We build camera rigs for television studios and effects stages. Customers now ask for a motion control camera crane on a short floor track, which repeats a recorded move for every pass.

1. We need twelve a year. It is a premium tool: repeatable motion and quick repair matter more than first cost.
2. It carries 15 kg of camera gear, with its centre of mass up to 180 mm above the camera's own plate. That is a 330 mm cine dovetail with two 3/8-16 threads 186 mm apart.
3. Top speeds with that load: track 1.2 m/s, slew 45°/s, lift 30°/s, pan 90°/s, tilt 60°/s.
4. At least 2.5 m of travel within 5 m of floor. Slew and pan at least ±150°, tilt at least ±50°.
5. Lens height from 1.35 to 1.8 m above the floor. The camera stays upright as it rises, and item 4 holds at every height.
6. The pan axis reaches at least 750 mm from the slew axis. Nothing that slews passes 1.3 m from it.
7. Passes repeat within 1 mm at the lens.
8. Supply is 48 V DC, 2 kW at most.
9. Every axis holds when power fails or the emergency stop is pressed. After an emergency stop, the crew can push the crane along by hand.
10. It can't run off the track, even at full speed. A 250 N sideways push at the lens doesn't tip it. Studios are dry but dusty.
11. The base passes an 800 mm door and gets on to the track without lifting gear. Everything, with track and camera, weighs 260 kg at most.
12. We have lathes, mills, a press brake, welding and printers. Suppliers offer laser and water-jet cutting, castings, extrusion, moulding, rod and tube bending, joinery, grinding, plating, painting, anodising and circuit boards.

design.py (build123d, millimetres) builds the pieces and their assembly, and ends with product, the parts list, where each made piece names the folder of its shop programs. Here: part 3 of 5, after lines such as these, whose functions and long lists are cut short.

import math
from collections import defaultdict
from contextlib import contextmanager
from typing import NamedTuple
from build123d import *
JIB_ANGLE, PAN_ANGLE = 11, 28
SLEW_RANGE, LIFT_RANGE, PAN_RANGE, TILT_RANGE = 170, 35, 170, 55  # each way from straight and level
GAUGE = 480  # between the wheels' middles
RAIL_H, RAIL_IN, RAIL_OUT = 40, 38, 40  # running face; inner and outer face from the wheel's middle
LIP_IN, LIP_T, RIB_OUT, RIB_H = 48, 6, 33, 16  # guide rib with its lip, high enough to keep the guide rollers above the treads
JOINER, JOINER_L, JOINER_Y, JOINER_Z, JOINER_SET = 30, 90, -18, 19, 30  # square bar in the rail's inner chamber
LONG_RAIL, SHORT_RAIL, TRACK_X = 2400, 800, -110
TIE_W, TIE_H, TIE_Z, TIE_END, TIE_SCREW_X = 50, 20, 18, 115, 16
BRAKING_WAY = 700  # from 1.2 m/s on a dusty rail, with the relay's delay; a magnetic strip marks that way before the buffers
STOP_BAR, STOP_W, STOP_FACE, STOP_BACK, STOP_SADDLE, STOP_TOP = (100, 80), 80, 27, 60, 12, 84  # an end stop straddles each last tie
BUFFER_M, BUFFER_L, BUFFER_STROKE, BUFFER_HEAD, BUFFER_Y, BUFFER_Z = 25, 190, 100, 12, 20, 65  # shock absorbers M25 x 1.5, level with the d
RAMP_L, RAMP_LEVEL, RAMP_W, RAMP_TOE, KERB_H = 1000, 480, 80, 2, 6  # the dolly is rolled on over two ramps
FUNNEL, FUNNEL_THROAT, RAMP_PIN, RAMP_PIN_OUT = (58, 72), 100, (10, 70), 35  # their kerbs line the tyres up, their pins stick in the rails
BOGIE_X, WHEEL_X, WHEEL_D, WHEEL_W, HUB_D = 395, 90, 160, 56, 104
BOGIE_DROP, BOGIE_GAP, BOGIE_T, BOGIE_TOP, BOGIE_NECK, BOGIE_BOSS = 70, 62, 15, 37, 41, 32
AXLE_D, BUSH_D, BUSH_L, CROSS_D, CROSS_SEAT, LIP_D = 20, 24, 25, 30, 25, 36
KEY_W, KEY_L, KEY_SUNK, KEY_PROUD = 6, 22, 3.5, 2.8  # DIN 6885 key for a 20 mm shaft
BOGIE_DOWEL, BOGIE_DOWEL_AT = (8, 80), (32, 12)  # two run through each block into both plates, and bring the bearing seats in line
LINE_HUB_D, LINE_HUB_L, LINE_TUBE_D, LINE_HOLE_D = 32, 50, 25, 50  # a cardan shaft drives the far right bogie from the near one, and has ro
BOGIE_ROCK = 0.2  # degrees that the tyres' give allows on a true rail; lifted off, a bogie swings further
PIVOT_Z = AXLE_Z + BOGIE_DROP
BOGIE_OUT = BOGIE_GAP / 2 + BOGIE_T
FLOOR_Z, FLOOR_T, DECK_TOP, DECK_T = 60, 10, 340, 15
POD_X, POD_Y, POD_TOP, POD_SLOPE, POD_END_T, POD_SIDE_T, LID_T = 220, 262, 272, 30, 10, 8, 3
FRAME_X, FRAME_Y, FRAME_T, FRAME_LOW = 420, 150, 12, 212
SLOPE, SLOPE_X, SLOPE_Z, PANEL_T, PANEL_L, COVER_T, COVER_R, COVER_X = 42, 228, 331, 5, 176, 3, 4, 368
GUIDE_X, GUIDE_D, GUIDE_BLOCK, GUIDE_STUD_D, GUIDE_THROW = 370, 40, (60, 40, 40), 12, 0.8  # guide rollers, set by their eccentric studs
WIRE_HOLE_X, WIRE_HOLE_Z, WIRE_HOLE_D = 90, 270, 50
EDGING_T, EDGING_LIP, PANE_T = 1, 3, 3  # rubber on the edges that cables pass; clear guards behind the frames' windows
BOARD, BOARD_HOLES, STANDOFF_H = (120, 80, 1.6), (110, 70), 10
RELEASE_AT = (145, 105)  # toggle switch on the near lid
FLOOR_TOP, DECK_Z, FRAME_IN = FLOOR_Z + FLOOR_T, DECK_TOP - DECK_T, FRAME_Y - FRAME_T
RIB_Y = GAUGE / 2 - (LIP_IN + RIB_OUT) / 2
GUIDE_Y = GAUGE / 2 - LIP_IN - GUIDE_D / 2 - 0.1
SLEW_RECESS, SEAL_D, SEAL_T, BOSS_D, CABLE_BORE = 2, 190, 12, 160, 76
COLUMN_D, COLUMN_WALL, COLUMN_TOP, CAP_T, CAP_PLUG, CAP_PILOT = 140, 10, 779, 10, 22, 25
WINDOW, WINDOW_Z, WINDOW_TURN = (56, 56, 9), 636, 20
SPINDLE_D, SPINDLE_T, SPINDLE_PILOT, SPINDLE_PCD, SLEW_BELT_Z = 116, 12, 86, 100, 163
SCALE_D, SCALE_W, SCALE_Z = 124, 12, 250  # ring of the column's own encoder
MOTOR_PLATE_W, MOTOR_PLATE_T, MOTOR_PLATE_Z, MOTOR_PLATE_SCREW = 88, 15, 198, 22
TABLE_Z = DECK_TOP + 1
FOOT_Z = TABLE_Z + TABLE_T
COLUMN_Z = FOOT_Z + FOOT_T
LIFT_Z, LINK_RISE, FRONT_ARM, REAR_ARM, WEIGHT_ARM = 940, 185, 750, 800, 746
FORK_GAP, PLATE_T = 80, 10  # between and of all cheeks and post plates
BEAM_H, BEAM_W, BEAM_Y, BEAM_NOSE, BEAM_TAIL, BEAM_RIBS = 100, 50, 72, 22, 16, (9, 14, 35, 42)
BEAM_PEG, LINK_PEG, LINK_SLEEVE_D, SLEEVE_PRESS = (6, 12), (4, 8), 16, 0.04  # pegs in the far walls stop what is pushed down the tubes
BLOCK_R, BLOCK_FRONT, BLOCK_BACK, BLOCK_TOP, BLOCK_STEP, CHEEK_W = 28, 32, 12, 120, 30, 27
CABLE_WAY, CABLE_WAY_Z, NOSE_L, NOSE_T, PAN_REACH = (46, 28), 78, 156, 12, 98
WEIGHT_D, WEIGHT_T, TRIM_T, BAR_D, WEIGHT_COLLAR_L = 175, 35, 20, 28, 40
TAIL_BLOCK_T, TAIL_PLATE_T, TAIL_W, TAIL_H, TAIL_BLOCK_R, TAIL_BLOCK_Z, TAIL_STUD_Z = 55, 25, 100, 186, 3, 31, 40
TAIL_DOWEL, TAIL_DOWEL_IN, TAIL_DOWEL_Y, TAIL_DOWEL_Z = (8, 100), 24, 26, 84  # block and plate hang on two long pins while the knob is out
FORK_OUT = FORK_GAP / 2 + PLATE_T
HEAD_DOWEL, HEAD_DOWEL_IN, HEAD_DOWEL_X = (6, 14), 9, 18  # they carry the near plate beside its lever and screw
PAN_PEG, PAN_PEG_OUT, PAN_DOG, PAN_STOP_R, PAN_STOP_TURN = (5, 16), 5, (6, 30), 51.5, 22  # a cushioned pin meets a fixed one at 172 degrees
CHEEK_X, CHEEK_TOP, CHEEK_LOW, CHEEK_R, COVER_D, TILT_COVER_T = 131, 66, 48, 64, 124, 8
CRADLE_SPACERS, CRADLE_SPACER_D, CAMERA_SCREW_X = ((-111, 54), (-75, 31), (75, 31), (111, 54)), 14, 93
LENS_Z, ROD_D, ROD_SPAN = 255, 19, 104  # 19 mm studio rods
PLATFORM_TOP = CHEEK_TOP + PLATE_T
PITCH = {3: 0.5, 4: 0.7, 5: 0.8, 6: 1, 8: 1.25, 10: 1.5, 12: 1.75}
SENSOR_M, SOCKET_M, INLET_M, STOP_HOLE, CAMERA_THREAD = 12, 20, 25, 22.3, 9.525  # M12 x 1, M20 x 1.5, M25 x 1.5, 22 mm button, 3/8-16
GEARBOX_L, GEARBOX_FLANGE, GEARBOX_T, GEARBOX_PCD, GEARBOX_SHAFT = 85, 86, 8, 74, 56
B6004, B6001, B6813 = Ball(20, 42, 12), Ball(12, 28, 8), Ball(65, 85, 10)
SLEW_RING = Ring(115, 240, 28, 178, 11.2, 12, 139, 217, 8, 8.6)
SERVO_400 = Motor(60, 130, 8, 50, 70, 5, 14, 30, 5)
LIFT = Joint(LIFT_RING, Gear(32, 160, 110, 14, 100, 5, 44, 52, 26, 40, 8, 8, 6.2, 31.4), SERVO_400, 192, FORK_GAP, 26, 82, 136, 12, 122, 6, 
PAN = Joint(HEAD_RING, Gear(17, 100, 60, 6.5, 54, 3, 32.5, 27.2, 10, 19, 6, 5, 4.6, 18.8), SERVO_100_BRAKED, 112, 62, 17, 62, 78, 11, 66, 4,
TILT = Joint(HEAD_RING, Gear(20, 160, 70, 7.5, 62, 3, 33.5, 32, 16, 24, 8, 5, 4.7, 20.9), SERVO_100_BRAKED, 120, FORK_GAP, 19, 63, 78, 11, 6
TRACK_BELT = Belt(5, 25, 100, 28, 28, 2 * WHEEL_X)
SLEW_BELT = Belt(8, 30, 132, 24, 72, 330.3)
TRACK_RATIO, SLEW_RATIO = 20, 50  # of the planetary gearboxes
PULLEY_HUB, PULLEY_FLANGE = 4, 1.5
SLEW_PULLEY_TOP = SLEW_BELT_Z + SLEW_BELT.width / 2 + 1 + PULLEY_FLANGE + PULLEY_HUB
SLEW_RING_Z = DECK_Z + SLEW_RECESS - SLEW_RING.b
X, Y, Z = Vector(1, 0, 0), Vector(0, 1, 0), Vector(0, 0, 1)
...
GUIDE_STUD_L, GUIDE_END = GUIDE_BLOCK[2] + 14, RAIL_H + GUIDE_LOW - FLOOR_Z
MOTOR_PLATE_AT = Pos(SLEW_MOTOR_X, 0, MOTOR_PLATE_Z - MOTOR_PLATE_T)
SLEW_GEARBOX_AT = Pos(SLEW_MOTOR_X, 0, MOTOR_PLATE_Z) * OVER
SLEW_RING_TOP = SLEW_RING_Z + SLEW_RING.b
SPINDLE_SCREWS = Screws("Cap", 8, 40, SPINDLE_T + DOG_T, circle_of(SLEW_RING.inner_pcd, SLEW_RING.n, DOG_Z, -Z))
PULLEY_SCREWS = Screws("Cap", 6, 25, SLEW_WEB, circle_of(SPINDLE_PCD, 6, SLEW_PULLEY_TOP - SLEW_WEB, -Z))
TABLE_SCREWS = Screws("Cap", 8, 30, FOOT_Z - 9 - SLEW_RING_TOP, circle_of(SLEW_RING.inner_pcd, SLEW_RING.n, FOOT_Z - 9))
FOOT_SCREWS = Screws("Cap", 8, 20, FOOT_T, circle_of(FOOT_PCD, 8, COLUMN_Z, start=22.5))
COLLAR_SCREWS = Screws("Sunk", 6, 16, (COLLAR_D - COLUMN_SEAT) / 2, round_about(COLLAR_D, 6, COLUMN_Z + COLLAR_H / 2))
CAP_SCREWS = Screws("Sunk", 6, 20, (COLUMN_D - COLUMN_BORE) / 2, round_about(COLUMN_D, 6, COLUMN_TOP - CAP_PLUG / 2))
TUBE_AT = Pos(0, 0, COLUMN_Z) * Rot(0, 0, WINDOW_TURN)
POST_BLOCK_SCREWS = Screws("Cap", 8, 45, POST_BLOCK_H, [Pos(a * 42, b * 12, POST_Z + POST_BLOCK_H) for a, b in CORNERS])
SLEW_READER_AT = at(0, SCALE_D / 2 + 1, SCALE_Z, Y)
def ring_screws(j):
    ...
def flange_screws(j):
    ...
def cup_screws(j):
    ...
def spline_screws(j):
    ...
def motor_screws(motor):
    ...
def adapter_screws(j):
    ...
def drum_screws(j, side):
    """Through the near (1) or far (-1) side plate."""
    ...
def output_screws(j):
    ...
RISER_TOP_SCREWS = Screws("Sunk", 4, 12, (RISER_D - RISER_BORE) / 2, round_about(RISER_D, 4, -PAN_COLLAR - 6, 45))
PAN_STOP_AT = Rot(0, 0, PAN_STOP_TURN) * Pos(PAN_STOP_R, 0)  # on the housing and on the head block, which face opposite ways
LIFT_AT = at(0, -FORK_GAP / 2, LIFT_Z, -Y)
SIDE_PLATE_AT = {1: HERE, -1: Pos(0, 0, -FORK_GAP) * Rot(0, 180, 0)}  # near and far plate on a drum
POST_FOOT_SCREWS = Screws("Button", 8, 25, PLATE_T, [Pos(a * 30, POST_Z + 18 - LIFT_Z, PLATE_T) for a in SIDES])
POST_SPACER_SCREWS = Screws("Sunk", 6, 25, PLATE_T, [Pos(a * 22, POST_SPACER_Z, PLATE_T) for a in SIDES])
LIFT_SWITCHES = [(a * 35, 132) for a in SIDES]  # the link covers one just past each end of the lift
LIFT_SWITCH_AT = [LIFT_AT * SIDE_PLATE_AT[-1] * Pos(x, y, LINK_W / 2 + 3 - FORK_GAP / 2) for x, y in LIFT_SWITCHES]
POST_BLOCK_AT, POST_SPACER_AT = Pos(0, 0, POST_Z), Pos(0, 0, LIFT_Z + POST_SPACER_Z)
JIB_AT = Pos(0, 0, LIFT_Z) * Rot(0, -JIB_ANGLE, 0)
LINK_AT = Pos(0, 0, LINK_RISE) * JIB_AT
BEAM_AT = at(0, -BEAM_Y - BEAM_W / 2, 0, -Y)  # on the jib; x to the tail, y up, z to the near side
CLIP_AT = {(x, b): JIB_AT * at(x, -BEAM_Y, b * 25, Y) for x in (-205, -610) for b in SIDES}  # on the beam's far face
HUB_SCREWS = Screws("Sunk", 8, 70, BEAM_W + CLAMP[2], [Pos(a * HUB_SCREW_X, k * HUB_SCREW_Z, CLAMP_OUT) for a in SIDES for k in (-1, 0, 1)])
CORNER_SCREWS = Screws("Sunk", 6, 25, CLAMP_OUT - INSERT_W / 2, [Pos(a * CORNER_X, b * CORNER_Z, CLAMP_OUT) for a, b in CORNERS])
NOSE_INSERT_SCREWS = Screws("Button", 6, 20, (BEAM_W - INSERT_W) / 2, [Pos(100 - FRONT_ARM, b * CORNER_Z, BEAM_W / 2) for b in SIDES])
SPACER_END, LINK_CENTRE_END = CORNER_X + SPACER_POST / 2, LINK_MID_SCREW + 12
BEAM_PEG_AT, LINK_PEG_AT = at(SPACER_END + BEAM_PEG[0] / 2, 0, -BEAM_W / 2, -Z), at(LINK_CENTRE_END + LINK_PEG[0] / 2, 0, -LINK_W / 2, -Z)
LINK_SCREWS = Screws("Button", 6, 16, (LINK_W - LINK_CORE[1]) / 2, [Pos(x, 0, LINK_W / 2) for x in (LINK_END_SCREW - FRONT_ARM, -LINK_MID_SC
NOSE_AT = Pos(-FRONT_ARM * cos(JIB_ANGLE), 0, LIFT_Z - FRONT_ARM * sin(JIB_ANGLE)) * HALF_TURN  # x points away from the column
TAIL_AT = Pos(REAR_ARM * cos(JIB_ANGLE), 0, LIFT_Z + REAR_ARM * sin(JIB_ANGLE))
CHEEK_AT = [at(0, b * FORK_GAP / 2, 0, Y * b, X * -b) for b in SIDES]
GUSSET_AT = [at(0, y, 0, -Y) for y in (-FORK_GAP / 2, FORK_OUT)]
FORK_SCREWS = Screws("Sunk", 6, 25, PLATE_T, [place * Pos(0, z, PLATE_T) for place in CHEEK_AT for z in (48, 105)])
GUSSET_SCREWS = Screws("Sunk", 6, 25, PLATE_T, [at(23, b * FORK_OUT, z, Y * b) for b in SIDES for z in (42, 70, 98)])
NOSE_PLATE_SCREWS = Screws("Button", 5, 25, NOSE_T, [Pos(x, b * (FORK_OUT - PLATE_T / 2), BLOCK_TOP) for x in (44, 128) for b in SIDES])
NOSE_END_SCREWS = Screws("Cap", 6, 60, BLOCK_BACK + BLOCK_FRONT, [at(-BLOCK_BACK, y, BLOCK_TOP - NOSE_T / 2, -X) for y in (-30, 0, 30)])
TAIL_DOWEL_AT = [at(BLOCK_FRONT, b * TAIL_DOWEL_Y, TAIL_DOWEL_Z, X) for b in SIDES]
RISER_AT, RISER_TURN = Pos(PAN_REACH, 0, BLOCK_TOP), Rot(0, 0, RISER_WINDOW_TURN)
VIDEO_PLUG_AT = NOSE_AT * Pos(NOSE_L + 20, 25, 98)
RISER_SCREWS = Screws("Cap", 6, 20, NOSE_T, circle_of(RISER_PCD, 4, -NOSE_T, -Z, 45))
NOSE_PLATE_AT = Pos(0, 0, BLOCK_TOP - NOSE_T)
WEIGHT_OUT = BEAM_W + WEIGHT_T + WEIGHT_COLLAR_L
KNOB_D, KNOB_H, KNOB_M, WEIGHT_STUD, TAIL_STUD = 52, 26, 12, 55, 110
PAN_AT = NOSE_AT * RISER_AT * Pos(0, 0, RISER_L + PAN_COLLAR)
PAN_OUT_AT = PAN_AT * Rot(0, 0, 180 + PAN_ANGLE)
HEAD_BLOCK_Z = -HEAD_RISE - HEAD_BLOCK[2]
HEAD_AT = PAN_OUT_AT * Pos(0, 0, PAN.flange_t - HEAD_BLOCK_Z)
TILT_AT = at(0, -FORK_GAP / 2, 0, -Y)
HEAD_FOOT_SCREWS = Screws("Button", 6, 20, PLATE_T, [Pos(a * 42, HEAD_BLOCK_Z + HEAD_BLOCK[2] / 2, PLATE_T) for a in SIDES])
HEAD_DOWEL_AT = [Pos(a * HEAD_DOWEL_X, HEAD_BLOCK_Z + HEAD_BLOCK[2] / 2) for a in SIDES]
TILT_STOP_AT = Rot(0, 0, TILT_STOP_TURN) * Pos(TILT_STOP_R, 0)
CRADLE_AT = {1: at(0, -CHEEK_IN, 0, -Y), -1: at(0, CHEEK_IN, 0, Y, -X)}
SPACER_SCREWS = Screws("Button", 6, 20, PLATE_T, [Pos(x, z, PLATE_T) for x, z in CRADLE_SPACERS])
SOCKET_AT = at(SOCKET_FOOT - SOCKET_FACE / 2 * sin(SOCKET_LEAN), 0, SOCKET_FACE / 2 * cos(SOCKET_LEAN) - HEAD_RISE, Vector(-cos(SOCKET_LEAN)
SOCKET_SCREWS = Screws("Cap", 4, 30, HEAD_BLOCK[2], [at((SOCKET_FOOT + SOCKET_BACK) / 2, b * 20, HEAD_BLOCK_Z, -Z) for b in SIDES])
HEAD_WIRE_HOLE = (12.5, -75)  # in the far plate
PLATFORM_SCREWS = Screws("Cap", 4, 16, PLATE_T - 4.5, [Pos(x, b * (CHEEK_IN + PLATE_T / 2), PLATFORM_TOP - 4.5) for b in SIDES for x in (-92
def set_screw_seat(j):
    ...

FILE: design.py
def make_plug(m):
    with BuildPart() as plug:
        revolve(section((0, -9), (0.4 * m, -9), (0.4 * m, 0), (0.7 * m, 0, -1), (0.7 * m, 0.8 * m, -1), (0.58 * m, 0.8 * m), (0.58 * m, 2 * m), (0.66 * m, 2 * m), (0.66 * m, 2.4 * m), (0.35 * m, 3 * m), (0, 3 * m)), Axis.Z)
    return plug.part


def make_video_plug():
    with BuildPart() as plug:
        revolve(section((0, 0), (4, 0), (6, -55), (7, -55), (7, -85, -1), (0, -85)), Axis.Z)
    return plug.part


def make_cable_clip():
    with BuildPart() as clip:
        Box(25, 44, 2, align=ABOVE)
        extrude(Plane.YZ * mirrored((19, 1), (19, 20, 8)), 6, both=True)
        extrude(Plane.YZ * mirrored((17, 2), (17, 18, 6)), 6, both=True, mode=CUT)
    return clip.part


def make_edging(w, h, depth):
    """Lines a slot or hole; its lip lies on z = 0."""
    def band(grow):
        return pad(w + 2 * grow, h + 2 * grow, h / 2 + grow)

    with BuildPart() as edging:
        extrude(band(EDGING_LIP), EDGING_T)
        extrude(band(-0.05), -depth - EDGING_T)
        extrude(band(-EDGING_T), depth + 2 * EDGING_T, both=True, mode=CUT)
    return edging.part


def make_column_edging():
    def band(grow):
        return at(0, 0, 0, -Y) * pad(WINDOW[0] + 2 * grow, WINDOW[1] + 2 * grow, WINDOW[2] + grow)

    with BuildPart() as edging:
        extrude(band(EDGING_LIP), COLUMN_D)
        Cylinder(COLUMN_D / 2, COLUMN_D, mode=CUT)
        extrude(band(-0.05), COLUMN_D)
        extrude(band(-EDGING_T), COLUMN_D, mode=CUT)
        Cylinder(COLUMN_D / 2 - COLUMN_WALL - EDGING_T, COLUMN_D, mode=CUT)
        Cylinder(COLUMN_D / 2 + EDGING_T, COLUMN_D, mode=Mode.INTERSECT)
    return edging.part


def make_stop_button():
    with BuildPart() as button:
        revolve(section((0, -16), (11, -16), (11, 0), (15, 0), (15, 8), (9, 8), (9, 16), (20, 16), (20, 28, 8), (0, 28)), Axis.Z)
    return button.part


def make_release_switch():
    """The lid's underside lies on z = 0."""
    with BuildPart() as switch:
        Box(30, 16, 20, align=BELOW)
        revolve(section((0, 0), (SENSOR_M / 2, 0), (SENSOR_M / 2, 16, EDGE), (2.5, 16), (4, 42, 3), (0, 42)), Axis.Z)
    return switch.part


def make_stop_contacts():
    with BuildPart() as contacts:
        Box(30, 40, 42, align=BELOW)
        holes(22, 15, HERE)
    return contacts.part


# ---------------------------------------------------------------- the camera that the crane carries, 0 on the tilt axis
DOVETAIL_H, LOW_ROD_Z, TOP_ROD_Z, BODY_Z = 22, 121, 324, 144
MOUNT_D, LENS_AT, BUTTON_AT, MODULE_AT = 54, at(-152, 0, LENS_Z, -X), at(-106, -69, 227, -Y), Pos(10, 113, 210) * HALF_TURN
MONITOR_ARM = [(-142, -10, 380), (-142, -60, 380), (-100, -100, 372), (-66, -125, 345), (-66, -130, 290)]  # all gear keeps within 452 of the tilt axis's middle
DRIVE_PLUG_AT = at(120, -40, 160, X)
BRIDGE_SCREW = Screws("Sunk", 6, 30, DOVETAIL_H, [at(0, 0, PLATFORM_TOP, -Z)])
SIDE_COVER_SCREWS = Screws("Sunk", 4, 12, 5, [at(x, -69, z, -Y) for x in (-38, 68) for z in (188, 267)])
ROD_SCREW_AT = [at(-111, b * (ROD_SPAN / 2 + ROD_D / 2 + 5), TOP_ROD_Z, Y * b) for b in SIDES]


def dovetail():
    return Plane.YZ * mirrored((45, PLATFORM_TOP), (45, PLATFORM_TOP + 13), (26, PLATFORM_TOP + 13), (32, PLATFORM_TOP + DOVETAIL_H))


def make_dovetail_plate():
    with BuildPart() as plate:
        extrude(dovetail(), 165, both=True)
        extrude(Plane.XZ * outline((135, PLATFORM_TOP + DOVETAIL_H), (165, PLATFORM_TOP + 14), (165, PLATFORM_TOP + DOVETAIL_H)), 45, both=True, mode=CUT)
        holes(CAMERA_THREAD, 16, *[at(a * CAMERA_SCREW_X, 0, PLATFORM_TOP, -Z) for a in SIDES])
        clear(BRIDGE_SCREW)
    return plate.part


def bridge_plate():
    with BuildPart() as plate:
        block(-125, 62, -42, 42, PLATFORM_TOP + 14, BODY_Z - 10)
        block(-135, 115, -58, 58, BODY_Z - 10, BODY_Z)
        for x in (-111, 47):  # rod clamps with their levers
            block(x - 16, x + 16, -65, 65, LOW_ROD_Z - 15, BODY_Z - 10)
            rod(10, (x, -74, LOW_ROD_Z - 11), (x, -60, LOW_ROD_Z - 11))
            rod(6, (x, -71, LOW_ROD_Z - 11), (x - 22, -71, LOW_ROD_Z + (14 if x < 0 else -24)))
        extrude(dovetail(), 165, both=True, mode=CUT)
        for b in SIDES:
            rod(ROD_D, (-224, b * ROD_SPAN / 2, LOW_ROD_Z), (66, b * ROD_SPAN / 2, LOW_ROD_Z))
        tap(BRIDGE_SCREW)
    return plate.part


def top_handle():
    with BuildPart() as handle:
        rod(37, (-108, 0, 377), (-4, 0, 377))
        for x in range(-102, -10, 10):
            rod(40, (x, 0, 377), (x + 7, 0, 377))
        block(-155, -104, -14, 14, 352, 398)
        block(-130, -104, -12, 12, TOP_ROD_Z, 352)
        for start, end in zip(MONITOR_ARM, MONITOR_ARM[1:]):
            rod(11, start, end)
        rod(8, MONITOR_ARM[2], (-120, -110, 396))
        with Locations(*MONITOR_ARM[1:4]):
            Sphere(12)
    return handle.part


def drive_cradle():
    with BuildPart() as cradle:
        with Locations(MODULE_AT):
            block(-88, 88, -50, 50, 30, 80)
            block(-82, 84, -47, 47, -86, 30)
            block(-58, 48, -50, -42, -10, 20, CUT)
            block(-58, 48, -50, -42, -50, -22, CUT)
            for x in (-22, 2, 26):
                block(x - 8, x + 8, -52, -50, 44, 70)
            for x in (-42, 46):  # seams of the drive's end caps
                block(x - 1, x + 1, -50, -48.5, 30, 80, CUT)
        block(30, 58, 62, 72, 230, TOP_ROD_Z + 14)  # hangs the drive from the rod bridge, at the camera's far side
    return cradle.part


def make_camera_body():
    fittings = [bridge_plate(), top_handle(), drive_cradle()]
    with BuildPart() as body:
        extrude(Plane.YZ.offset(-134) * mirrored((50, BODY_Z, 4), (64, BODY_Z + 30, 6), (64, 284, 10), (34, 310, 14)), 254)
        extrude(Plane.YZ.offset(-152) * mirrored((56, BODY_Z, 14), (66, 250, 40), (40, 316, 30)), 18)
        with Locations(at(120, 0, 246, X)):
            Cone(62, 42, 30, align=ABOVE)
        block(-131, -56, -69, -60, 178, 278)
        for x in (-111, 44):  # rod bridges
            block(x - 14, x + 14, -66, 66, 296, TOP_ROD_Z + 14)
        for x in (-89, -38, 14, 66):  # vents
            block(x - 16, x + 16, -70, -52, 152, 168, CUT)
            holes(3, 2, *[at(x + 6 * k, -52, z, -Y) for k in range(-2, 3) for z in (157, 163)])
        block(-47, 105, -70, -64, 180, 279, CUT)
        for z in (210, 197):
            rod(8, (-107, -71, z), (-107, -66, z))
        for x, z in [(x, z) for x in (-108, -6, 88) for z in (176, 281.5)]:  # heads of the case's screws
            rod(4, (x, -65, z), (x, -60, z))
        add(fittings)
        for b in SIDES:
            rod(ROD_D + 0.04, (-200, b * ROD_SPAN / 2, TOP_ROD_Z), (200, b * ROD_SPAN / 2, TOP_ROD_Z), CUT)
        holes(3, 6, *ROD_SCREW_AT)
        holes(MOUNT_D, 10, LENS_AT)
        holes(15, 3, BUTTON_AT)
        holes(9, 8, DRIVE_PLUG_AT)
        tap(SIDE_COVER_SCREWS)
    return body.part


def make_camera_side_cover():
    with BuildPart() as cover:
        extrude(Plane.XZ.offset(64) * outline((-46, 181, 6), (104, 181, 6), (104, 274, 6), (-46, 274, 6)), SIDE_COVER_SCREWS.grip)
        clear(SIDE_COVER_SCREWS)
    return cover.part


def make_drive_plug():
    with BuildPart() as plug:
        revolve(section((0, -8), (4.5, -8), (4.5, 0), (8, 0), (8, 14), (7, 14), (7, 32, -1), (4.5, 32), (3.5, 50), (0, 50)), Axis.Z)
    return plug.part


def make_top_rod():
    with BuildPart() as top_rod:
        revolve(section((0, 0), (ROD_D / 2, 0, -2), (ROD_D / 2, 525), (12, 525), (12, 530, -1), (0, 530)), Axis.Z)
    return top_rod.part


def make_lens():
    rings = [(59, 0), (59, 48, -2), (47, 48), (47, 58), (51, 58), (51, 70), (47, 70), (47, 80), (50, 80), (50, 104), (47, 104), (47, 112), (49, 112), (49, 128, -1), (42, 128), (38, 118)]
    with BuildPart() as lens:
        revolve(section((0, -8), (MOUNT_D / 2, -8), (MOUNT_D / 2, 0), *rings, (0, 122)), Axis.Z)
    return lens.part


# ================================================================ building up: places, bodies, joins and order
PLACES, BODIES, JOINS, STEPS, SCREW_SIZES = defaultdict(list), defaultdict(list), [], [[]], {}


def copy(piece, body, place):
    PLACES[piece].append(place)
    BODIES[body].append(name := f"{piece}-{len(PLACES[piece])}")
    return name


def spot(place, *point):
    return [round(v, 3) for v in (place * Pos(*point or (0, 0, 0))).position]


def heading(place, way=Z):
    return [round(v, 5) + 0.0 for v in (place * Pos(way)).position - place.position]


def step(names, way, travel):
    STEPS[-1].append({"put": names, "from": way, "travel": travel} if STEPS[-1] else {"put": names})


def fit(piece, body, *places, way=Z, travel=60):
    """Puts copies in, each from way in its own frame; those that come the same way share a step."""
    names, ways = [copy(piece, body, place) for place in places], defaultdict(list)
    for name, place in zip(names, places):
        ways[tuple(heading(place, way))].append(name)
    for towards, group in ways.items():
        step(group, list(towards), travel)
    return names[0] if len(names) == 1 else names


def fit_unit(place, *parts, way=Z, travel=60):
    """The parts (piece, body) of one bought unit go in together."""
    names = [copy(piece, body, place) for piece, body in parts]
    step(names, heading(place, way), travel)
    return names


def screw_in(screws, body, place=HERE):
    SCREW_SIZES[name := f"{screws.head} screw M{screws.m}x{screws.length}"] = screws
    return fit(name, body, *[place * seat for seat in screws.seats], travel=screws.length + 2)


def end_screw(m, body, place):
    """A large washer and a button screw on the end of a shaft; like all screws in the drives, it goes in with threadlocker."""
    fit(f"Washer M{m}", body, place, travel=20)
    screw_in(Screws("Button", m, 2 * m, 0, [Pos(0, 0, {6: 1.6, 8: 2}[m])]), body, place)


@contextmanager
def aside(name, place, way, travel):
    """What is fitted inside is built on the bench and then goes in as one."""
    STEPS.append([])
    yield
    steps = STEPS.pop()
    first = not STEPS[-1]
    STEPS[-1].append({"group": name, "steps": steps})
    STEPS[-1].append({"put": ["@" + name]} if first else {"put": ["@" + name], "from": heading(place, way), "travel": travel})


JOINTS, COUPLES, STOPS, DRIVES, LOOPS = [], [], [], [], []


def hinge(name, on, moves, place, **more):
    JOINTS.append({"name": name, "type": "hinge", "on": on, "moves": moves, "at": spot(place), "axis": heading(place), **more})

def slide(name, on, place, **more):
    JOINTS.append({"name": name, "type": "slide", "on": on, "moves": name, "at": spot(place), "axis": heading(place), **more})


def press_in(piece, body, into, *places, way=Z, travel=30):
    names = fit(piece, body, *places, way=way, travel=travel)
    JOINS.extend([name, into, "press"] for name in ([names] if len(places) == 1 else names))
    return names


def bearing(size, inner_body, outer_body, place, way=Z, travel=60):
    return fit_unit(place, (f"Bearing {size} inner ring", inner_body), (f"Bearing {size} outer ring", outer_body), way=way, travel=travel)


def servo(name, motor, body, rotor, place):
    names = fit_unit(place, (f"{name} case", body), (f"{name} shaft", rotor), way=-Z, travel=motor.reach + 10)
    screw_in(motor_screws(motor), body, place)
    return names


def joiner_at(x, side, inward):
    """In the rail on that side, running from x the way inward."""
    return at(x, side * (GAUGE / 2 + JOINER_Y), JOINER_Z, X * inward, Z * -side * inward)


def build_section(length, x):
    piece = "Long rail" if length == LONG_RAIL else "Short rail"
    far = fit(piece, "track", Pos(x, GAUGE / 2, 0))
    ties = [Pos(x + offset, 0, TIE_Z) for offset in TIE_SPOTS[length]]
    fit("Tie", "track", *ties, way=-Y)
    near = fit(piece, "track", Pos(x, -GAUGE / 2, 0) * HALF_TURN, way=Y)
    seats = [tie * seat for tie in ties for seat in TIE_SCREWS.seats]
    fit("Tie sleeve", "track", *[seat * Pos(0, 0, -TIE_SLEEVE_L) for seat in seats], travel=TIE_SLEEVE_L + 2)
    screw_in(TIE_SCREWS._replace(seats=seats), "track")
    return near, far


def build_track():
    rails = build_section(LONG_RAIL, TRACK_X)
    for a in SIDES:
        for side in SIDES:
            place = joiner_at(TRACK_X + a * (LONG_RAIL / 2 - 2 * JOINER_SET), side, a)
            fit("Joiner", "track", place, travel=JOINER_L)
            screw_in(JOINER_SCREW, "track", place)
        with aside(f"track section {a + 2}", HERE, X * a, 60):
            build_section(SHORT_RAIL, TRACK_X + a * (LONG_RAIL + SHORT_RAIL) / 2)
        fit("Turnbuckle", "track", buckle := Pos(TRACK_X + a * LONG_RAIL / 2, 0, TIE_Z + TIE_H / 2))
        screw_in(BUCKLE_SCREWS, "track", buckle)
        JOINS.append([fit("Limit magnet", "track", Pos(TRACK_X + a * (TRAVEL + FLOOR_SENSORS[1][0] - BRAKING_WAY + STRIP_L / 2), -RIB_Y, RAIL_H + RIB_H)), rails[0], "glue"])
    JOINS.append([fit("Magnetic tape", "track", Pos(TRACK_X, RIB_Y, RAIL_H + RIB_H)), rails[1], "glue"])
    for number, side in enumerate(SIDES, 1):
        ramp, place = f"ramp {number}", Pos(TRACK_X + TRACK_HALF, side * GAUGE / 2, 0)
        with aside(ramp, HERE, X, RAMP_PIN_OUT + 5):
            wood, seats = fit("Ramp", ramp, place), [place * seat * Pos(0, 0, RAMP_PIN_OUT - RAMP_PIN[1]) for seat in RAMP_PIN_AT[side]]
            JOINS.extend([pin, wood, "glue"] for pin in fit("Ramp pin", ramp, *seats, travel=40))
        slide(ramp, "track", place * at(0, 0, RAIL_H / 2, X), range=[0, RAMP_PIN_OUT + 5], loose=True)
    return rails


def build_end_stops():
    for end, (a, turn) in enumerate(((1, HERE), (-1, HALF_TURN)), 1):
        tie = Pos(TRACK_X + a * (TRACK_HALF - TIE_END), 0, 0) * turn
        with aside(f"end stop {end}", HERE, Z, 40):
            fit("End stop", "track", tie)
            for number, seat in enumerate(BUFFER_AT, 2 * end - 1):
                _, buffer = fit_unit(tie * seat, ("Buffer cylinder", "track"), ("Buffer", f"buffer {number}"), way=-Z, travel=BUFFER_L)
                fit("Buffer nut", "track", tie * seat * at(0, 0, STOP_FACE - STOP_BACK, -Z), travel=BUFFER_L)
                slide(f"buffer {number}", "track", tie * seat * OVER, range=[0, BUFFER_STROKE], holds_by="load")
        screw_in(STOP_SCREW, "track", tie)
        STOPS.append({"joint": "track", "at": TRACK_X + a * TRAVEL, "between": [f"End cover-{end}", buffer]})


def build_wheel(wheel, bogie, place, axle):
    """Axle, hub and bearings; axle is "Wheel axle", "Belt axle" or "Drive axle"."""
    shaft = fit(axle, wheel, place)
    keyed = axle != "Wheel axle"
    inner = [bearing(6004, wheel, bogie, place * Pos(0, 0, -BEARING_OUT), travel=130)[0]]
    if keyed:
        fit("Key 6x22", wheel, place * at(AXLE_D / 2 - KEY_SUNK, 0, 0, X, Z), travel=20)
    _, tyre = fit_unit(place, ("Wheel hub", wheel), ("Tyre", wheel), travel=120)
    inner.append(bearing(6004, wheel, bogie, place * Pos(0, 0, BOGIE_GAP / 2))[0])
    JOINS.extend([ring, shaft, "press"] for ring in inner)
    if axle == "Drive axle":
        fit("Key 5x20", wheel, place * at(SERVO_400.shaft / 2 - STUB_KEY_SUNK, 0, STUB_KEY_Z, X, Z), travel=20)
    hinge(wheel, bogie, wheel, place)
    return tyre


def build_bogie(number, place, rail, belted, geared):
    """A belt joins the two wheels of each right bogie; the near one also carries the motor."""
    bogie, wheels = f"bogie {number}", {a: (f"wheel {2 * number - (a < 0)}", place * Pos(a * WHEEL_X, -BOGIE_DROP)) for a in SIDES}
    inner, outer = (place * face for face in BLOCK_FACES)
    piece = fit("Bogie block", bogie, place)
    press_in("Bogie bush", bogie, piece, *[place * at(0, 0, a * (BOGIE_GAP / 2 - BUSH_L), Z * a) for a in SIDES], travel=BUSH_L + 5)
    press_in("Bogie dowel", bogie, piece, *[place * seat * Pos(0, 0, -BOGIE_DOWEL[1] / 2) for seat in BOGIE_DOWELS], travel=BOGIE_DOWEL[1])
    fit("Bogie drive plate" if geared else "Bogie plate", bogie, inner)
    screw_in(BOGIE_SCREWS, bogie, inner)
    for a, (wheel, centre) in wheels.items():
        with aside(f"{wheel} set", centre, Z, 130):
            tyre = build_wheel(wheel, bogie, centre, "Wheel axle" if not belted else "Drive axle" if geared or a > 0 else "Belt axle")
        if a > 0 or not belted:
            COUPLES.append({"follows": wheel, "drive": "track", "between": [tyre, rail], "friction": True})
    fit("Bogie plate", bogie, outer)
    screw_in(BOGIE_SCREWS, bogie, outer)
    if belted:
        pulleys = []
        for wheel, centre in wheels.values():
            fit("Key 6x22", wheel, centre * at(AXLE_D / 2 - KEY_SUNK, 0, PULLEY_KEY_Z, X, Z), travel=10)
            pulleys.append(fit("Track pulley", wheel, centre * Pos(0, 0, BEARING_OUT)))
            end_screw(8, wheel, centre * Pos(0, 0, PULLEY_END))
        belt = copy("Track belt", bogie, wheels[-1][1] * Pos(0, 0, PULLEY_END - PULLEY_FLANGE - 1 - TRACK_BELT.width / 2))
        STEPS[-1].append({"put": [belt], "in_place": "wound"})  # it slides on together with its two pulleys
        COUPLES.append({"follows": wheels[-1][0], "drive": wheels[1][0], "between": pulleys, "belt": belt})
    else:
        for wheel, centre in wheels.values():
            for a in SIDES:
                end_screw(8, wheel, centre * at(0, 0, a * BEARING_OUT, Z * a))
    if geared:
        wheel, flange = wheels[1][0], wheels[1][1] * Pos(0, 0, -BOGIE_OUT)
        gears = fit_unit(flange, ("Track gearbox case", bogie), ("Track gearbox input", "track rotor"), ("Track gearbox output", wheel), way=-Z)
        screw_in(GEARBOX_SCREWS, bogie, flange)
        motor = servo("Servo 400 W", SERVO_400, bogie, "track rotor", flange * Pos(0, 0, -GEARBOX_L))
        hinge("track rotor", bogie, "track rotor", flange * Pos(0, 0, -GEARBOX_L))
        COUPLES.append({"follows": "track rotor", "drive": wheel, "ratio": TRACK_RATIO, "between": gears[1:], "unit": True})
        DRIVES.append({"joint": "track", "by": motor, "rated": 190, "peak": 350, "speed": 1200, "brake": True})  # through four tyres, which carry half of the crane
    return wheels


def build_bogies(rails):
    """The line shaft goes in through the frames between the two right bogies, and turns the far inner wheel with the near one."""
    fit("Torque post", "dolly", TORQUE_SCREW.seats[0] * Pos(0, 0, -TORQUE_POST_L))
    press_in("Stop cushion", "dolly", fit("Torque screw", "dolly", *TORQUE_SCREW.seats), *TORQUE_SCREW.seats, travel=15)
    for number, (a, side) in enumerate(CORNERS, 1):
        place = at(a * BOGIE_X, side * GAUGE / 2, PIVOT_Z, Y * side, X * -side)
        with aside(f"bogie {number}", place, Z, 320):
            wheels = build_bogie(number, place, rails[side > 0], belted=a > 0, geared=(a, side) == (1, -1))
        end_screw(8, "dolly", place * Pos(0, 0, CROSS_END - GAUGE / 2))
        hinge(f"bogie {number}", "dolly", f"bogie {number}", place, range=[-BOGIE_ROCK, BOGIE_ROCK], holds_by="load")
        if (a, side) == (1, -1):
            near, far = wheels[-1], (f"wheel {2 * number + 2}", wheels[-1][1] * Pos(0, 0, -GAUGE) * Rot(0, 180, 0))
            hubs = [(wheel, centre * LINE_HUB_AT) for wheel, centre in (near, far)]
            step([copy(piece, *hub) for piece, hub in zip(("Line shaft", "Line shaft hub"), hubs)], [0, 1, 0], LINE_SPAN + 10)
    for wheel, hub in hubs:
        fit("Set screw M5x8", wheel, hub * LINE_SCREW_AT * Pos(0, 0, 8 + (SERVO_400.shaft - LINE_HUB_D) / 2), travel=12)


def build_side(turn, modules, number):
    """A frame plate with its pod ends, handles, drives and guide rollers."""
    frame = fit("Frame plate", "dolly", turn * FRAME_AT)
    JOINS.extend([edging, frame, "glue"] for edging in fit("Frame edging", "dolly", *[turn * at(a * WIRE_HOLE_X, -FRAME_IN, WIRE_HOLE_Z, Y) for a in SIDES], travel=20))
    plug = turn * FRAME_AT * Pos(*LINE_HOLES[turn is HALF_TURN], FRAME_T)
    JOINS.append([fit("Hole plug", "dolly", plug, travel=20), frame, "snap"])
    if turn is HERE:
        press_in("Stop cushion", "dolly", fit("Slew stop screw", "dolly", *SLEW_STOP_SCREW.seats, travel=20), *SLEW_STOP_SCREW.seats, travel=15)
    for place in POD_END_AT:
        fit("Pod end", "dolly", turn * place, way=X)
    screw_in(POD_END_SCREWS, "dolly", turn)
    fit("Handle", "dolly", *[turn * place for place in HANDLE_AT])
    screw_in(HANDLE_SCREWS, "dolly", turn)
    for module, place in zip(modules, STATION_AT):
        fit(module, "dolly", turn * place)
    screw_in(STATION_SCREWS, "dolly", turn)
    fit("Guide bracket", "dolly", *[turn * place for place in GUIDE_AT], way=-Y)
    screw_in(GUIDE_SCREWS, "dolly", turn)
    for k, place in enumerate(GUIDE_AT):
        guide, stud = f"guide {number + k}", turn * place * Pos(-GUIDE_THROW, FRAME_Y - GUIDE_Y, 0)
        fit_unit(stud, ("Guide stud", "dolly"), ("Guide roller", guide), way=-Z, travel=GUIDE_STUD_L + 5)
        fit("Guide nut", "dolly", stud * Pos(GUIDE_THROW, 0, GUIDE_BLOCK[2]), travel=20)
        hinge(guide, "dolly", guide, stud * Pos(0, 0, -12))


def build_slew():
    with aside("slew drive", HERE, Z, 250):
        fit("Motor plate", "dolly", MOTOR_PLATE_AT)
        gears = fit_unit(SLEW_GEARBOX_AT, ("Slew gearbox case", "dolly"), ("Slew gearbox input", "slew rotor"), ("Slew gearbox output", "slew pinion"), way=-Z, travel=70)
        screw_in(GEARBOX_SCREWS, "dolly", SLEW_GEARBOX_AT)
        hub = Pos(SLEW_MOTOR_X, 0, SLEW_PULLEY_TOP) * OVER
        pinion = fit("Slew pinion", "slew pinion", hub)
        fit("Set screw M5x12", "slew pinion", hub * at(0, 8 + 12, PULLEY_HUB / 2 + PULLEY_FLANGE + SLEW_BELT.width / 2 + 1, Y), travel=30)
    fit("Washer M8", "dolly", *[seat * Pos(0, 0, -2) for seat in MOTOR_PLATE_SCREWS.seats], travel=20)
    screw_in(MOTOR_PLATE_SCREWS, "dolly")
    screw_in(DRAW_SCREWS, "dolly")
    with aside("deck", HERE, Z, 220):
        deck = fit("Deck", "dolly", Pos(0, 0, DECK_Z))
        fit_unit(Pos(0, 0, SLEW_RING_TOP) * OVER, ("Slew bearing outer ring", "dolly"), ("Slew bearing inner ring", "column"))
        screw_in(SLEW_OUTER_SCREWS, "dolly")
        JOINS.append([fit("Slew seal", "dolly", Pos(0, 0, DECK_TOP - SEAL_T)), deck, "press"])
        spindle = fit("Slew spindle", "column", Pos(0, 0, SLEW_RING_Z), way=-Z)
        fit("Slew dog", "column", Pos(0, 0, DOG_Z), way=-Z, travel=130)
        screw_in(SPINDLE_SCREWS, "column")
        JOINS.append([fit("Slew scale", "column", Pos(0, 0, SCALE_Z - SCALE_W / 2), way=-Z, travel=90), spindle, "glue"])
        wheel = fit("Slew pulley", "column", Pos(0, 0, SLEW_PULLEY_TOP) * OVER)
        screw_in(PULLEY_SCREWS, "column")
    screw_in(both(DECK_SCREWS), "dolly")
    belt = copy("Slew belt", "dolly", Pos(SLEW_MOTOR_X, 0, SLEW_BELT_Z) * OVER)
    STEPS[-1].append({"put": [belt], "in_place": "wound"})
    fit("Slew reader", "dolly", SLEW_READER_AT, travel=90)
    fit("Switch nut", "dolly", at(0, FRAME_Y, SCALE_Z, Y), travel=25)
    hinge("slew", "dolly", "column", Pos(0, 0, SLEW_RING_Z + SLEW_RING.b / 2), range=[-SLEW_RANGE, SLEW_RANGE])
    hinge("slew pinion", "dolly", "slew pinion", Pos(SLEW_MOTOR_X, 0, MOTOR_PLATE_Z + 20))
    hinge("slew rotor", "dolly", "slew rotor", Pos(SLEW_MOTOR_X, 0, MOTOR_PLATE_Z + GEARBOX_L))
    COUPLES.append({"follows": "slew pinion", "drive": "slew", "between": [pinion, wheel], "belt": belt})
    COUPLES.append({"follows": "slew rotor", "drive": "slew pinion", "ratio": SLEW_RATIO, "between": gears[1:], "unit": True})


PLUGGED = {"right": 3, "left": 2}  # small sockets in use


def build_dolly(rails):
    fit("Floor plate", "dolly", Pos(0, 0, FLOOR_Z))
    for module, place in FLOOR_MODULES.items():
        fit(module, "dolly", place)
    screw_in(MODULE_SCREWS, "dolly")
    board = BOARD_AT * Pos(0, 0, STANDOFF_H)
    fit("Standoff", "dolly", *[BOARD_AT * seat for seat in BOARD_SEATS], travel=10)
    fit("Brake board", "dolly", board)
    screw_in(Screws("Cap", 3, 6, BOARD[2], [Pos(0, 0, BOARD[2]) * seat for seat in BOARD_SEATS]), "dolly", board)
    with aside("near side", HERE, -Y, 150):
        build_side(HERE, ["Servo drive 20 A"] * 3 + ["Fuse block"], 1)
    screw_in(FLOOR_SCREWS, "dolly")
    fit("Cross axle", "dolly", *CROSS_AT, travel=160)
    fit("Bulkhead", "dolly", BULKHEAD_AT, HALF_TURN * BULKHEAD_AT, way=Y, travel=280)
    with aside("far side", HERE, Y, 160):
        build_side(HALF_TURN, ["Contactor", "Safety relay"] + ["Servo drive 8 A"] * 2, 3)
    screw_in(turned(FLOOR_SCREWS), "dolly")
    screw_in(both(BULKHEAD_SCREWS), "dolly")
    for piece, place in zip(("Track switch", "Track switch", "Tape reader"), FLOOR_SENSOR_AT):
        fit(piece, "dolly", place, travel=20)
    fit("Switch nut", "dolly", *[Pos(x, y, FLOOR_TOP) for x, y in FLOOR_SENSORS], travel=50)
    build_slew()
    for k, turn in enumerate((HERE, HALF_TURN), 1):
        for place, way in ((at(0, PANE_T - FRAME_IN, 0, -Y), -Z), (at(0, -FRAME_IN, 0, Y, -X), Z)):
            JOINS.append([fit("Window pane", "dolly", turn * place, way=way, travel=15), f"Frame plate-{k}", "glue"])
    for turn, end, lid in ((HERE, "right", "Pod lid"), (HALF_TURN, "left", "Stop button lid")):
        with aside(f"{end} pod side", turn, -Y, 60):
            fit("Pod side", "dolly", turn * POD_SIDE_AT)
            fit("Braking resistor", "dolly", turn * at(RESISTOR_X, POD_SIDE_T - POD_Y, RESISTOR_Z, Y))
            screw_in(RESISTOR_SCREWS, "dolly", turn)
            screw_in(EARTH_SCREW, "dolly", turn)
            fit("Earth nut", "dolly", turn * at(EARTH_X, POD_SIDE_T - POD_Y, RESISTOR_Z, Y), travel=20)
        screw_in(POD_SIDE_SCREWS, "dolly", turn)
        screw_in(SILL_SCREWS, "dolly", turn)
        with aside(lid.lower(), turn * LID_AT, Z, 70):
            fit(lid, "dolly", turn * LID_AT)
            if end == "right":
                fit("Release switch", "dolly", switch := LID_AT * Pos(*RELEASE_AT), way=-Z, travel=50)
                fit("Release washer", "dolly", switch * Pos(0, 0, LID_T), travel=45)
                fit("Switch nut", "dolly", switch * Pos(0, 0, LID_T + 2.5), travel=45)
            else:
                fit("Stop button", "dolly", turn * LID_AT * Pos(0, STOP_BUTTON_Y, LID_T), travel=25)
                fit("Stop contacts", "dolly", turn * LID_AT * Pos(0, STOP_BUTTON_Y, 0), way=-Z, travel=25)
        screw_in(LID_SCREWS, "dolly", turn)
        fit("End cover", "dolly", turn * END_COVER_AT, travel=70)
        screw_in(COVER_SCREWS, "dolly", turn)
        panel = turn * PANEL_AT
        fit(f"{end.title()} panel", "dolly", panel, way=Vector(-sin(SLOPE), 0, cos(SLOPE)), travel=130)
        screw_in(PANEL_SCREWS, "dolly", turn)
        for kind, x, y in LARGE_SOCKETS[end] + SMALL_SOCKETS[end]:
            fit(f"{kind} socket", "dolly", panel * Pos(x, y, PANEL_T), travel=20)
        for kind, x, y in LARGE_SOCKETS[end] + SMALL_SOCKETS[end][:PLUGGED[end]]:
            fit(f"{kind} plug", "dolly", panel * Pos(x, y, PANEL_T + 16), travel=12)
    motor = servo("Servo 400 W", SERVO_400, "dolly", "slew rotor", SLEW_GEARBOX_AT * Pos(0, 0, -GEARBOX_L))
    DRIVES.append({"joint": "slew", "by": motor, "rated": 65, "peak": 150, "speed": 45, "brake": True})
    build_bogies(rails)


def build_joint(name, j, fixed, moving, place, out, motor_name, ratings):
    """Housing, output bearing, flange, strain wave set and servo; out is the output's frame."""
    title, rotor, size = name.title(), f"{name} rotor", "Lift" if j is LIFT else "Head"
    fit(f"{title} housing", fixed, place)
    names = [copy(f"{size} bearing outer ring", fixed, place * Pos(0, 0, -j.ring.b)), copy(f"{size} bearing inner ring", moving, out * Pos(0, 0, -j.ring.b))]
    step(names, heading(place), 40)
    screw_in(ring_screws(j), fixed, place)
    fit(f"{title} flange", moving, out, travel=40)
    screw_in(flange_screws(j), moving, out)
    gear = Pos(0, 0, -j.spline_at) * OVER
    cup = fit(f"{title} flexspline", moving, out * gear, travel=70)
    screw_in(cup_screws(j), moving, out)
    fit(f"{title} circular spline", fixed, place * gear, travel=50)
    screw_in(spline_screws(j), fixed, place)
    with aside(f"{name} motor", place, -Z, 50):
        fit(f"{title} adapter", fixed, place)
        motor = servo(motor_name, j.motor, fixed, rotor, place * Pos(0, 0, -j.motor_at))
        plug = fit(f"{title} wave generator", rotor, place * gear, way=-Z, travel=30)
        length = 8 if j is LIFT else 5
        fit(f"Set screw M{j.motor.m - 1}x{length}", rotor, place * gear * set_screw_seat(j) * Pos(0, 0, length), travel=12)
    screw_in(adapter_screws(j), fixed, place)
    hinge(name, fixed, moving, place * Pos(0, 0, -j.ring.b / 2) * (OVER if j is not PAN else HERE), range=ratings.pop("range"))
    hinge(rotor, fixed, rotor, place * Pos(0, 0, -j.motor_at) * (OVER if j is not PAN else HERE))
    COUPLES.append({"follows": rotor, "drive": name, "ratio": -j.gear.ratio, "between": [plug, cup], "unit": True})
    DRIVES.append({"joint": name, "by": motor, **ratings})


def build_column():
    fit("Slew table", "column", Pos(0, 0, TABLE_Z))
    screw_in(TABLE_SCREWS, "column")
    with aside("column", HERE, Z, 40):
        fit("Column foot", "column", Pos(0, 0, FOOT_Z))
        tube = fit("Column tube", "column", TUBE_AT)
        JOINS.append([fit("Column edging", "column", TUBE_AT * Pos(0, 0, WINDOW_Z - COLUMN_Z), way=-Y, travel=25), tube, "glue"])
        screw_in(COLLAR_SCREWS, "column")
        fit("Column cap", "column", Pos(0, 0, COLUMN_TOP))
        screw_in(CAP_SCREWS, "column")
    screw_in(FOOT_SCREWS, "column")
    fit("Post block", "column", POST_BLOCK_AT)
    screw_in(POST_BLOCK_SCREWS, "column")
    out = LIFT_AT * Rot(0, 0, JIB_ANGLE)
    with aside("lift unit", HERE, Z, 60):
        build_joint("lift", LIFT, "column", "beam", LIFT_AT, out, "Servo 400 W", {"range": [JIB_ANGLE - LIFT_RANGE, JIB_ANGLE + LIFT_RANGE], "rated": 110, "peak": 200, "speed": 30, "brake": True})
        for side, piece in ((1, "Near post plate"), (-1, "Far post plate")):
            fit(piece, "column", LIFT_AT * SIDE_PLATE_AT[side], travel=160)
            screw_in(drum_screws(LIFT, side), "column", LIFT_AT)
        fit("Post spacer", "column", POST_SPACER_AT, travel=110)
        for place in SIDE_PLATE_AT.values():
            screw_in(POST_SPACER_SCREWS, "column", LIFT_AT * place)
        fit("Short switch", "column", *LIFT_SWITCH_AT, travel=40)
        fit("Switch nut", "column", *[LIFT_AT * SIDE_PLATE_AT[-1] * Pos(x, y, PLATE_T) for x, y in LIFT_SWITCHES], travel=25)
    for place in SIDE_PLATE_AT.values():
        screw_in(POST_FOOT_SCREWS, "column", LIFT_AT * place)
    fit("Hub disc", "beam", out * Pos(0, 0, LIFT.flange_t))
    screw_in(output_screws(LIFT), "beam", out)


def build_pivot(body, place, x):
    """The upright at one end of the jib, on its pin."""
    pin = JIB_AT * at(x, 0, 0, -Y)
    with aside(f"{body} upright", pin, -Z, 130):
        piece = fit("Pivot block", body, place)
        fit("Bearing spacer", body, pin * Pos(0, 0, B6004.b - FORK_GAP / 2), travel=80)
        fit("Inner spacer", "beam", pin * Pos(0, 0, B6004.b - FORK_GAP / 2), travel=80)
        for a in SIDES:
            JOINS.append([bearing(6004, "beam", body, pin * at(0, 0, a * (FORK_GAP / 2 - B6004.b), Z * a), travel=20)[1], piece, "press"])
        fit("Fork cheek", body, *[place * cheek for cheek in CHEEK_AT])
        screw_in(FORK_SCREWS, body, place)
        if body == "nose":
            JOINS.append([fit("Nose edging", body, place * at(-BLOCK_BACK, 0, CABLE_WAY_Z, -X, Z), travel=50), piece, "glue"])
            fit("Gusset", body, *[place * gusset for gusset in GUSSET_AT], way=X)
            fit("Gusset screw", body, *[place * seat for seat in GUSSET_SCREWS.seats], travel=GUSSET_SCREWS.length + 2)
    end_screw(8, "beam", pin * at(0, 0, -FORK_GAP / 2, -Z))
    hinge(f"{body} pivot", "beam", body, pin)

def build_jib():
    beam = JIB_AT * BEAM_AT
    with aside("beam", beam, Z, 60):
        tube = fit("Beam", "beam", beam)
        JOINS.extend([clip, tube, "glue"] for clip in fit("Cable clip", "beam", *CLIP_AT.values(), travel=20))
        press_in("Beam peg", "beam", tube, beam * BEAM_PEG_AT * Pos(0, 0, -BEAM_PEG[1]), travel=15)
        fit("Beam spacer", "beam", beam, way=-X, travel=FRONT_ARM + BEAM_NOSE + SPACER_END + 5)
        fit("Nose insert", "beam", beam * Pos(-FRONT_ARM, 0, 0), way=-X, travel=150)
        screw_in(NOSE_INSERT_SCREWS, "beam", beam)
        fit("Tail insert", "beam", beam * Pos(REAR_ARM, 0, 0), way=X, travel=150)
        fit("Clamp plate", "beam", beam * Pos(0, 0, BEAM_W / 2))
        screw_in(CORNER_SCREWS, "beam", beam)
        for x in (-FRONT_ARM, REAR_ARM):
            fit("Pivot pin", "beam", JIB_AT * at(x, 0, 0, -Y), way=-Z)
            end_screw(8, "beam", beam * Pos(x, 0, BEAM_W / 2))
    screw_in(HUB_SCREWS, "beam", beam)
    bar = beam * Pos(WEIGHT_ARM, 0, -BEAM_W / 2)
    fit("Trim disc", "beam", bar * Pos(0, 0, -TRIM_T), way=-Z, travel=130)
    fit("Weight bar", "beam", bar, travel=80)
    end_screw(8, "beam", bar * at(0, 0, -TRIM_T, -Z))
    fit("Weight disc", "beam", bar * Pos(0, 0, BEAM_W + WEIGHT_T / 2), travel=110)
    fit("Weight collar", "beam", bar * Pos(0, 0, BEAM_W + WEIGHT_T), travel=70)
    fit("Knob", "beam", bar * Pos(0, 0, WEIGHT_OUT), travel=WEIGHT_STUD + 5)
    build_pivot("nose", NOSE_AT, -FRONT_ARM)
    build_pivot("tail", TAIL_AT, REAR_ARM)
    link, pins = LINK_AT * at(0, 0, 0, -Y), (("column", 0), ("nose", -FRONT_ARM), ("tail", REAR_ARM))
    with aside("link", HERE, Z, 80):
        press_in("Link peg", "link", fit("Link tube", "link", link), link * LINK_PEG_AT * Pos(0, 0, -LINK_PEG[1]), travel=10)
        for body, x in pins:
            place = link * Pos(x, 0, 0) * (HALF_TURN if x > 0 else HERE)
            with aside(f"link eye on {body}", place, -X, 120 if x else 920):
                insert = fit("Link end insert" if x else "Link centre insert", "link", place)
                for a in SIDES:
                    JOINS.append([bearing(6001, body, "link", place * at(0, 0, 0, Z * a), travel=20)[1], insert, "press"])
        screw_in(LINK_SCREWS, "link", link)
    forks = {"column": ("Far post plate-1", "Near post plate-1"), "nose": ("Fork cheek-1", "Fork cheek-2"), "tail": ("Fork cheek-4", "Fork cheek-3")}
    for body, x in pins:
        fit("Link pin", body, link * Pos(x, 0, 0), way=-Z, travel=110)
        for a, cheek in zip(SIDES, forks[body]):
            press_in("Link sleeve", body, cheek, link * at(x, 0, a * B6001.b, Z * a), travel=FORK_OUT)
            end_screw(6, body, link * at(x, 0, a * FORK_OUT, Z * a))
        if x:
            LOOPS.append({"between": ["link", body], "at": spot(link, x, 0, 0), "axis": [0, 1, 0]})
    hinge("link pivot", "column", "link", link)
    press_in("Tail dowel", "tail", "Pivot block-2", *[TAIL_AT * seat * Pos(0, 0, -TAIL_DOWEL_IN) for seat in TAIL_DOWEL_AT])
    fit("Tail block", "tail", TAIL_AT * Pos(BLOCK_FRONT, 0, TAIL_BLOCK_Z), way=X, travel=110)
    fit("Tail plate", "tail", TAIL_AT * Pos(BLOCK_FRONT + TAIL_BLOCK_T, 0, TAIL_BLOCK_Z), way=X)
    fit("Tail knob", "tail", TAIL_AT * at(BLOCK_FRONT + TAIL_BLOCK_T + TAIL_PLATE_T, 0, TAIL_STUD_Z, X), travel=TAIL_STUD + 5)


LEVER_TURNS = (-72, -80, 105, -104)


def build_head():
    tilt, near, far = HEAD_AT * TILT_AT, HEAD_AT * CRADLE_AT[1], HEAD_AT * CRADLE_AT[-1]
    fit("Nose plate", "nose", NOSE_AT * NOSE_PLATE_AT)
    screw_in(NOSE_END_SCREWS, "nose", NOSE_AT)
    screw_in(NOSE_PLATE_SCREWS, "nose", NOSE_AT)
    fit("Riser", "nose", NOSE_AT * RISER_AT * RISER_TURN)
    screw_in(RISER_SCREWS, "nose", NOSE_AT * RISER_AT)
    with aside("pan unit", HERE, Z, 130):
        build_joint("pan", PAN, "nose", "head", PAN_AT, PAN_OUT_AT, "Servo 100 W braked", {"range": [-PAN_RANGE - PAN_ANGLE, PAN_RANGE - PAN_ANGLE], "rated": 15, "peak": 30, "speed": 90, "brake": True})
        press_in("Pan peg", "nose", "Pan housing-1", PAN_AT * PAN_STOP_AT * Pos(0, 0, PAN_PEG_OUT - PAN_PEG[1]), travel=15)
    screw_in(RISER_TOP_SCREWS, "nose", PAN_AT)
    with aside("head block", HERE, Z, 30):
        piece, dog = fit("Head block", "head", HEAD_AT * Pos(0, 0, HEAD_BLOCK_Z)), PAN_OUT_AT * PAN_STOP_AT * Pos(0, 0, 0.5)
        press_in("Head dowel", "head", piece, *[tilt * seat * Pos(0, 0, -HEAD_DOWEL_IN) for seat in HEAD_DOWEL_AT], travel=12)
        press_in("Pan cushion", "head", press_in("Pan dog", "head", piece, dog, way=-Z), dog, way=-Z, travel=12)
        fit("Socket block", "head", HEAD_AT)
        screw_in(SOCKET_SCREWS, "head", HEAD_AT)
        fit("Tilt socket", "head", HEAD_AT * SOCKET_AT, travel=20)
        fit("Tilt plug", "head", HEAD_AT * SOCKET_AT * Pos(0, 0, 16), travel=12)
    screw_in(output_screws(PAN), "head", PAN_OUT_AT)
    with aside("tilt unit", tilt, Z, 170):
        build_joint("tilt", TILT, "head", "cradle", tilt, tilt, "Servo 100 W braked", {"range": [-TILT_RANGE, TILT_RANGE], "rated": 35, "peak": 50, "speed": 60, "brake": True})
        plate = fit("Near head plate", "head", tilt)
        screw_in(drum_screws(TILT, 1), "head", tilt)
        press_in("Tilt cushion", "head", press_in("Tilt dog", "head", plate, tilt * TILT_STOP_AT), tilt * TILT_STOP_AT * Pos(0, 0, PLATE_T + 1.5), travel=12)
    screw_in(HEAD_FOOT_SCREWS._replace(seats=HEAD_FOOT_SCREWS.seats[1:]), "head", tilt)
    fit("Clamping lever", "head", tilt * HEAD_FOOT_SCREWS.seats[0] * Rot(0, 0, -80), travel=25)
    with aside("far head plate", back := tilt * SIDE_PLATE_AT[-1], Z, 130):
        plate = fit("Far head plate", "head", back)
        JOINS.append([fit("Head grommet", "head", back * at(0, HEAD_WIRE_HOLE[1], 0, -Z), travel=15), plate, "glue"])
    screw_in(drum_screws(TILT, -1), "head", tilt)
    screw_in(HEAD_FOOT_SCREWS, "head", back)
    fit("Near cheek", "cradle", near)
    fit("Tilt cover", "cradle", near * Pos(0, 0, PLATE_T))
    screw_in(output_screws(TILT), "cradle", tilt)
    with aside("far cheek", far, Z, 130):
        cheek = fit("Far cheek", "cradle", far)
        JOINS.append([bearing(6813, "head", "cradle", far, travel=20)[1], cheek, "press"])
        fit("Cradle spacer", "cradle", *[HEAD_AT * at(x, 0, z, -Y) for x, z in CRADLE_SPACERS], travel=20)
        screw_in(SPACER_SCREWS, "cradle", far)
    JOINS.append(["Bearing 6813 inner ring-1", "Tilt adapter-1", "press"])
    fit("Clamping lever", "cradle", *[near * seat * Rot(0, 0, turn) for seat, turn in zip(SPACER_SCREWS.seats, LEVER_TURNS)], travel=25)
    fit("Video plug", "video plug", VIDEO_PLUG_AT, way=-Z, travel=20)
    hinge("video plug", "nose", "video plug", VIDEO_PLUG_AT * at(0, 0, 0, X), range=[-20, 20], slack=True)  # it dangles on its lead
    fit("Platform", "cradle", HEAD_AT * Pos(0, 0, CHEEK_TOP))
    screw_in(PLATFORM_SCREWS, "cradle", HEAD_AT)
    with aside("camera", HEAD_AT, Z, 60):
        body = fit("Camera body", "cradle", HEAD_AT)
        fit("Dovetail plate", "cradle", HEAD_AT, way=X, travel=320)
        fit("Bridge screw", "cradle", HEAD_AT * BRIDGE_SCREW.seats[0])
        fit("Camera side cover", "cradle", HEAD_AT, way=-Y)
        fit("Side cover screw", "cradle", *[HEAD_AT * seat for seat in SIDE_COVER_SCREWS.seats], travel=15)
        JOINS.append([fit("Record button", "cradle", HEAD_AT * BUTTON_AT * Pos(0, 0, 3), travel=10), body, "press"])
        press_in("Drive plug", "cradle", body, HEAD_AT * DRIVE_PLUG_AT, travel=12)
        fit("Lens", "cradle", HEAD_AT * LENS_AT, travel=150)
        fit("Top rod", "cradle", *[HEAD_AT * at(250, b * ROD_SPAN / 2, TOP_ROD_Z, -X) for b in SIDES], travel=560)
        fit("Rod screw", "cradle", *[HEAD_AT * place for place in ROD_SCREW_AT], travel=10)
    screws = [copy("Camera screw", "cradle", HEAD_AT * at(a * CAMERA_SCREW_X, 0, CHEEK_TOP, -Z)) for a in SIDES]
    STEPS[-1].append({"put": screws, "path": [heading(HEAD_AT, -Z * 85), heading(HEAD_AT, Y * 160)]})


def build():
    rails = build_track()
    with aside("dolly", HERE, X, TRACK_X + TRACK_HALF + RAMP_L + 600):
        build_dolly(rails)
    build_end_stops()
    JOINTS.insert(0, {"name": "track", "type": "slide", "on": "track", "moves": "dolly", "at": [0, 0, RAIL_H], "axis": [1, 0, 0], "range": [TRACK_X - TRAVEL, TRACK_X + TRAVEL]})
    build_column()
    build_jib()
    build_head()
    wire_power()
    wire_control()
    wire_crane()


def placed(piece, shape):
    return [place * shape for place in PLACES[piece]]


# ================================================================ what each piece is
def made(finish="#1c1c1f anodised aluminium", material="aluminium 6061-T6"):
    return {"material": material, "finish": finish}


def bought(name, material, finish, grams, *threads, **more):
    return {"bought": name, "material": material, "finish": finish, "grams": grams, **({"threads": list(threads)} if threads else {}), **more}


def thread(male, d, pitch, place, length):
    """From place, against its z."""
    return {"male": male, "d": d, "pitch": pitch, "from": spot(place), "to": spot(place, 0, 0, -length)}


def ring_pieces(name, ring, grams):
    unit = f"sealed bolted crossed roller bearing {ring.d} x {ring.od} x {ring.b}"
    tapped = [thread(False, ring.m, PITCH[ring.m], seat, ring.b) for seat in circle_of(ring.inner_pcd, ring.n, ring.b)]
    return {f"{name} bearing outer ring": bought(unit, "bearing steel", "ground steel", grams[0]), f"{name} bearing inner ring": bought(unit, "bearing steel", "ground steel", grams[1], *tapped)}


def gear_pieces(name, j, torque, grams):
    unit, m = f"strain wave reducer, cup component set {j.gear.size}, {j.gear.ratio} to 1, {torque} N m", j.motor.m - 1
    wall = (j.gear.hub - j.motor.shaft) / 2
    return {f"{name} circular spline": bought(unit, "cast iron", "grey steel", grams[0]), f"{name} flexspline": bought(unit, "alloy steel", "bright steel", grams[1]),
            f"{name} wave generator": bought(unit, "bearing steel", "bright steel", grams[2], thread(False, m, PITCH[m], set_screw_seat(j) * Pos(0, 0, wall), wall))}


def servo_pieces(name, unit, grams):
    return {f"{name} case": bought(unit, "aluminium", "black paint", grams[0]), f"{name} shaft": bought(unit, "steel", "bright steel", grams[1])}


def gearbox_pieces(name, unit):
    tapped = [thread(False, 5, PITCH[5], seat, 12) for seat in circle_of(SERVO_400.pcd, 4, -GEARBOX_L, -Z, 45)]
    return {f"{name} gearbox case": bought(unit, "aluminium", "aluminium", 760, *tapped), f"{name} gearbox input": bought(unit, "steel", "bright steel", 160), f"{name} gearbox output": bought(unit, "steel", "bright steel", 400)}


def connector_pieces(kind, rating):
    m = SOCKET_SIZES[kind]
    pitch, grams = (1.5 if m > SENSOR_M else 1), {SENSOR_M: 12, SOCKET_M: 45, INLET_M: 80}[m]
    return {f"{kind} socket": bought(f"circular panel socket M{m}, {rating}", "brass", "nickel", grams, thread(True, m, pitch, HERE, 12), thread(False, 0.8 * m, 1, Pos(0, 0, 16), 10)),
            f"{kind} plug": bought(f"circular cable plug for M{m} socket, {rating}", "zinc", "dark grey plastic" if m > SENSOR_M else "nickel", 2 * grams, thread(True, 0.8 * m, 1, HERE, 9))}


BRIGHT, BLUE, GREY, STEEL = made("aluminium"), made("#9db4d6 anodised aluminium"), made("#8a8f9c anodised aluminium"), made("blackened steel", "steel C45")
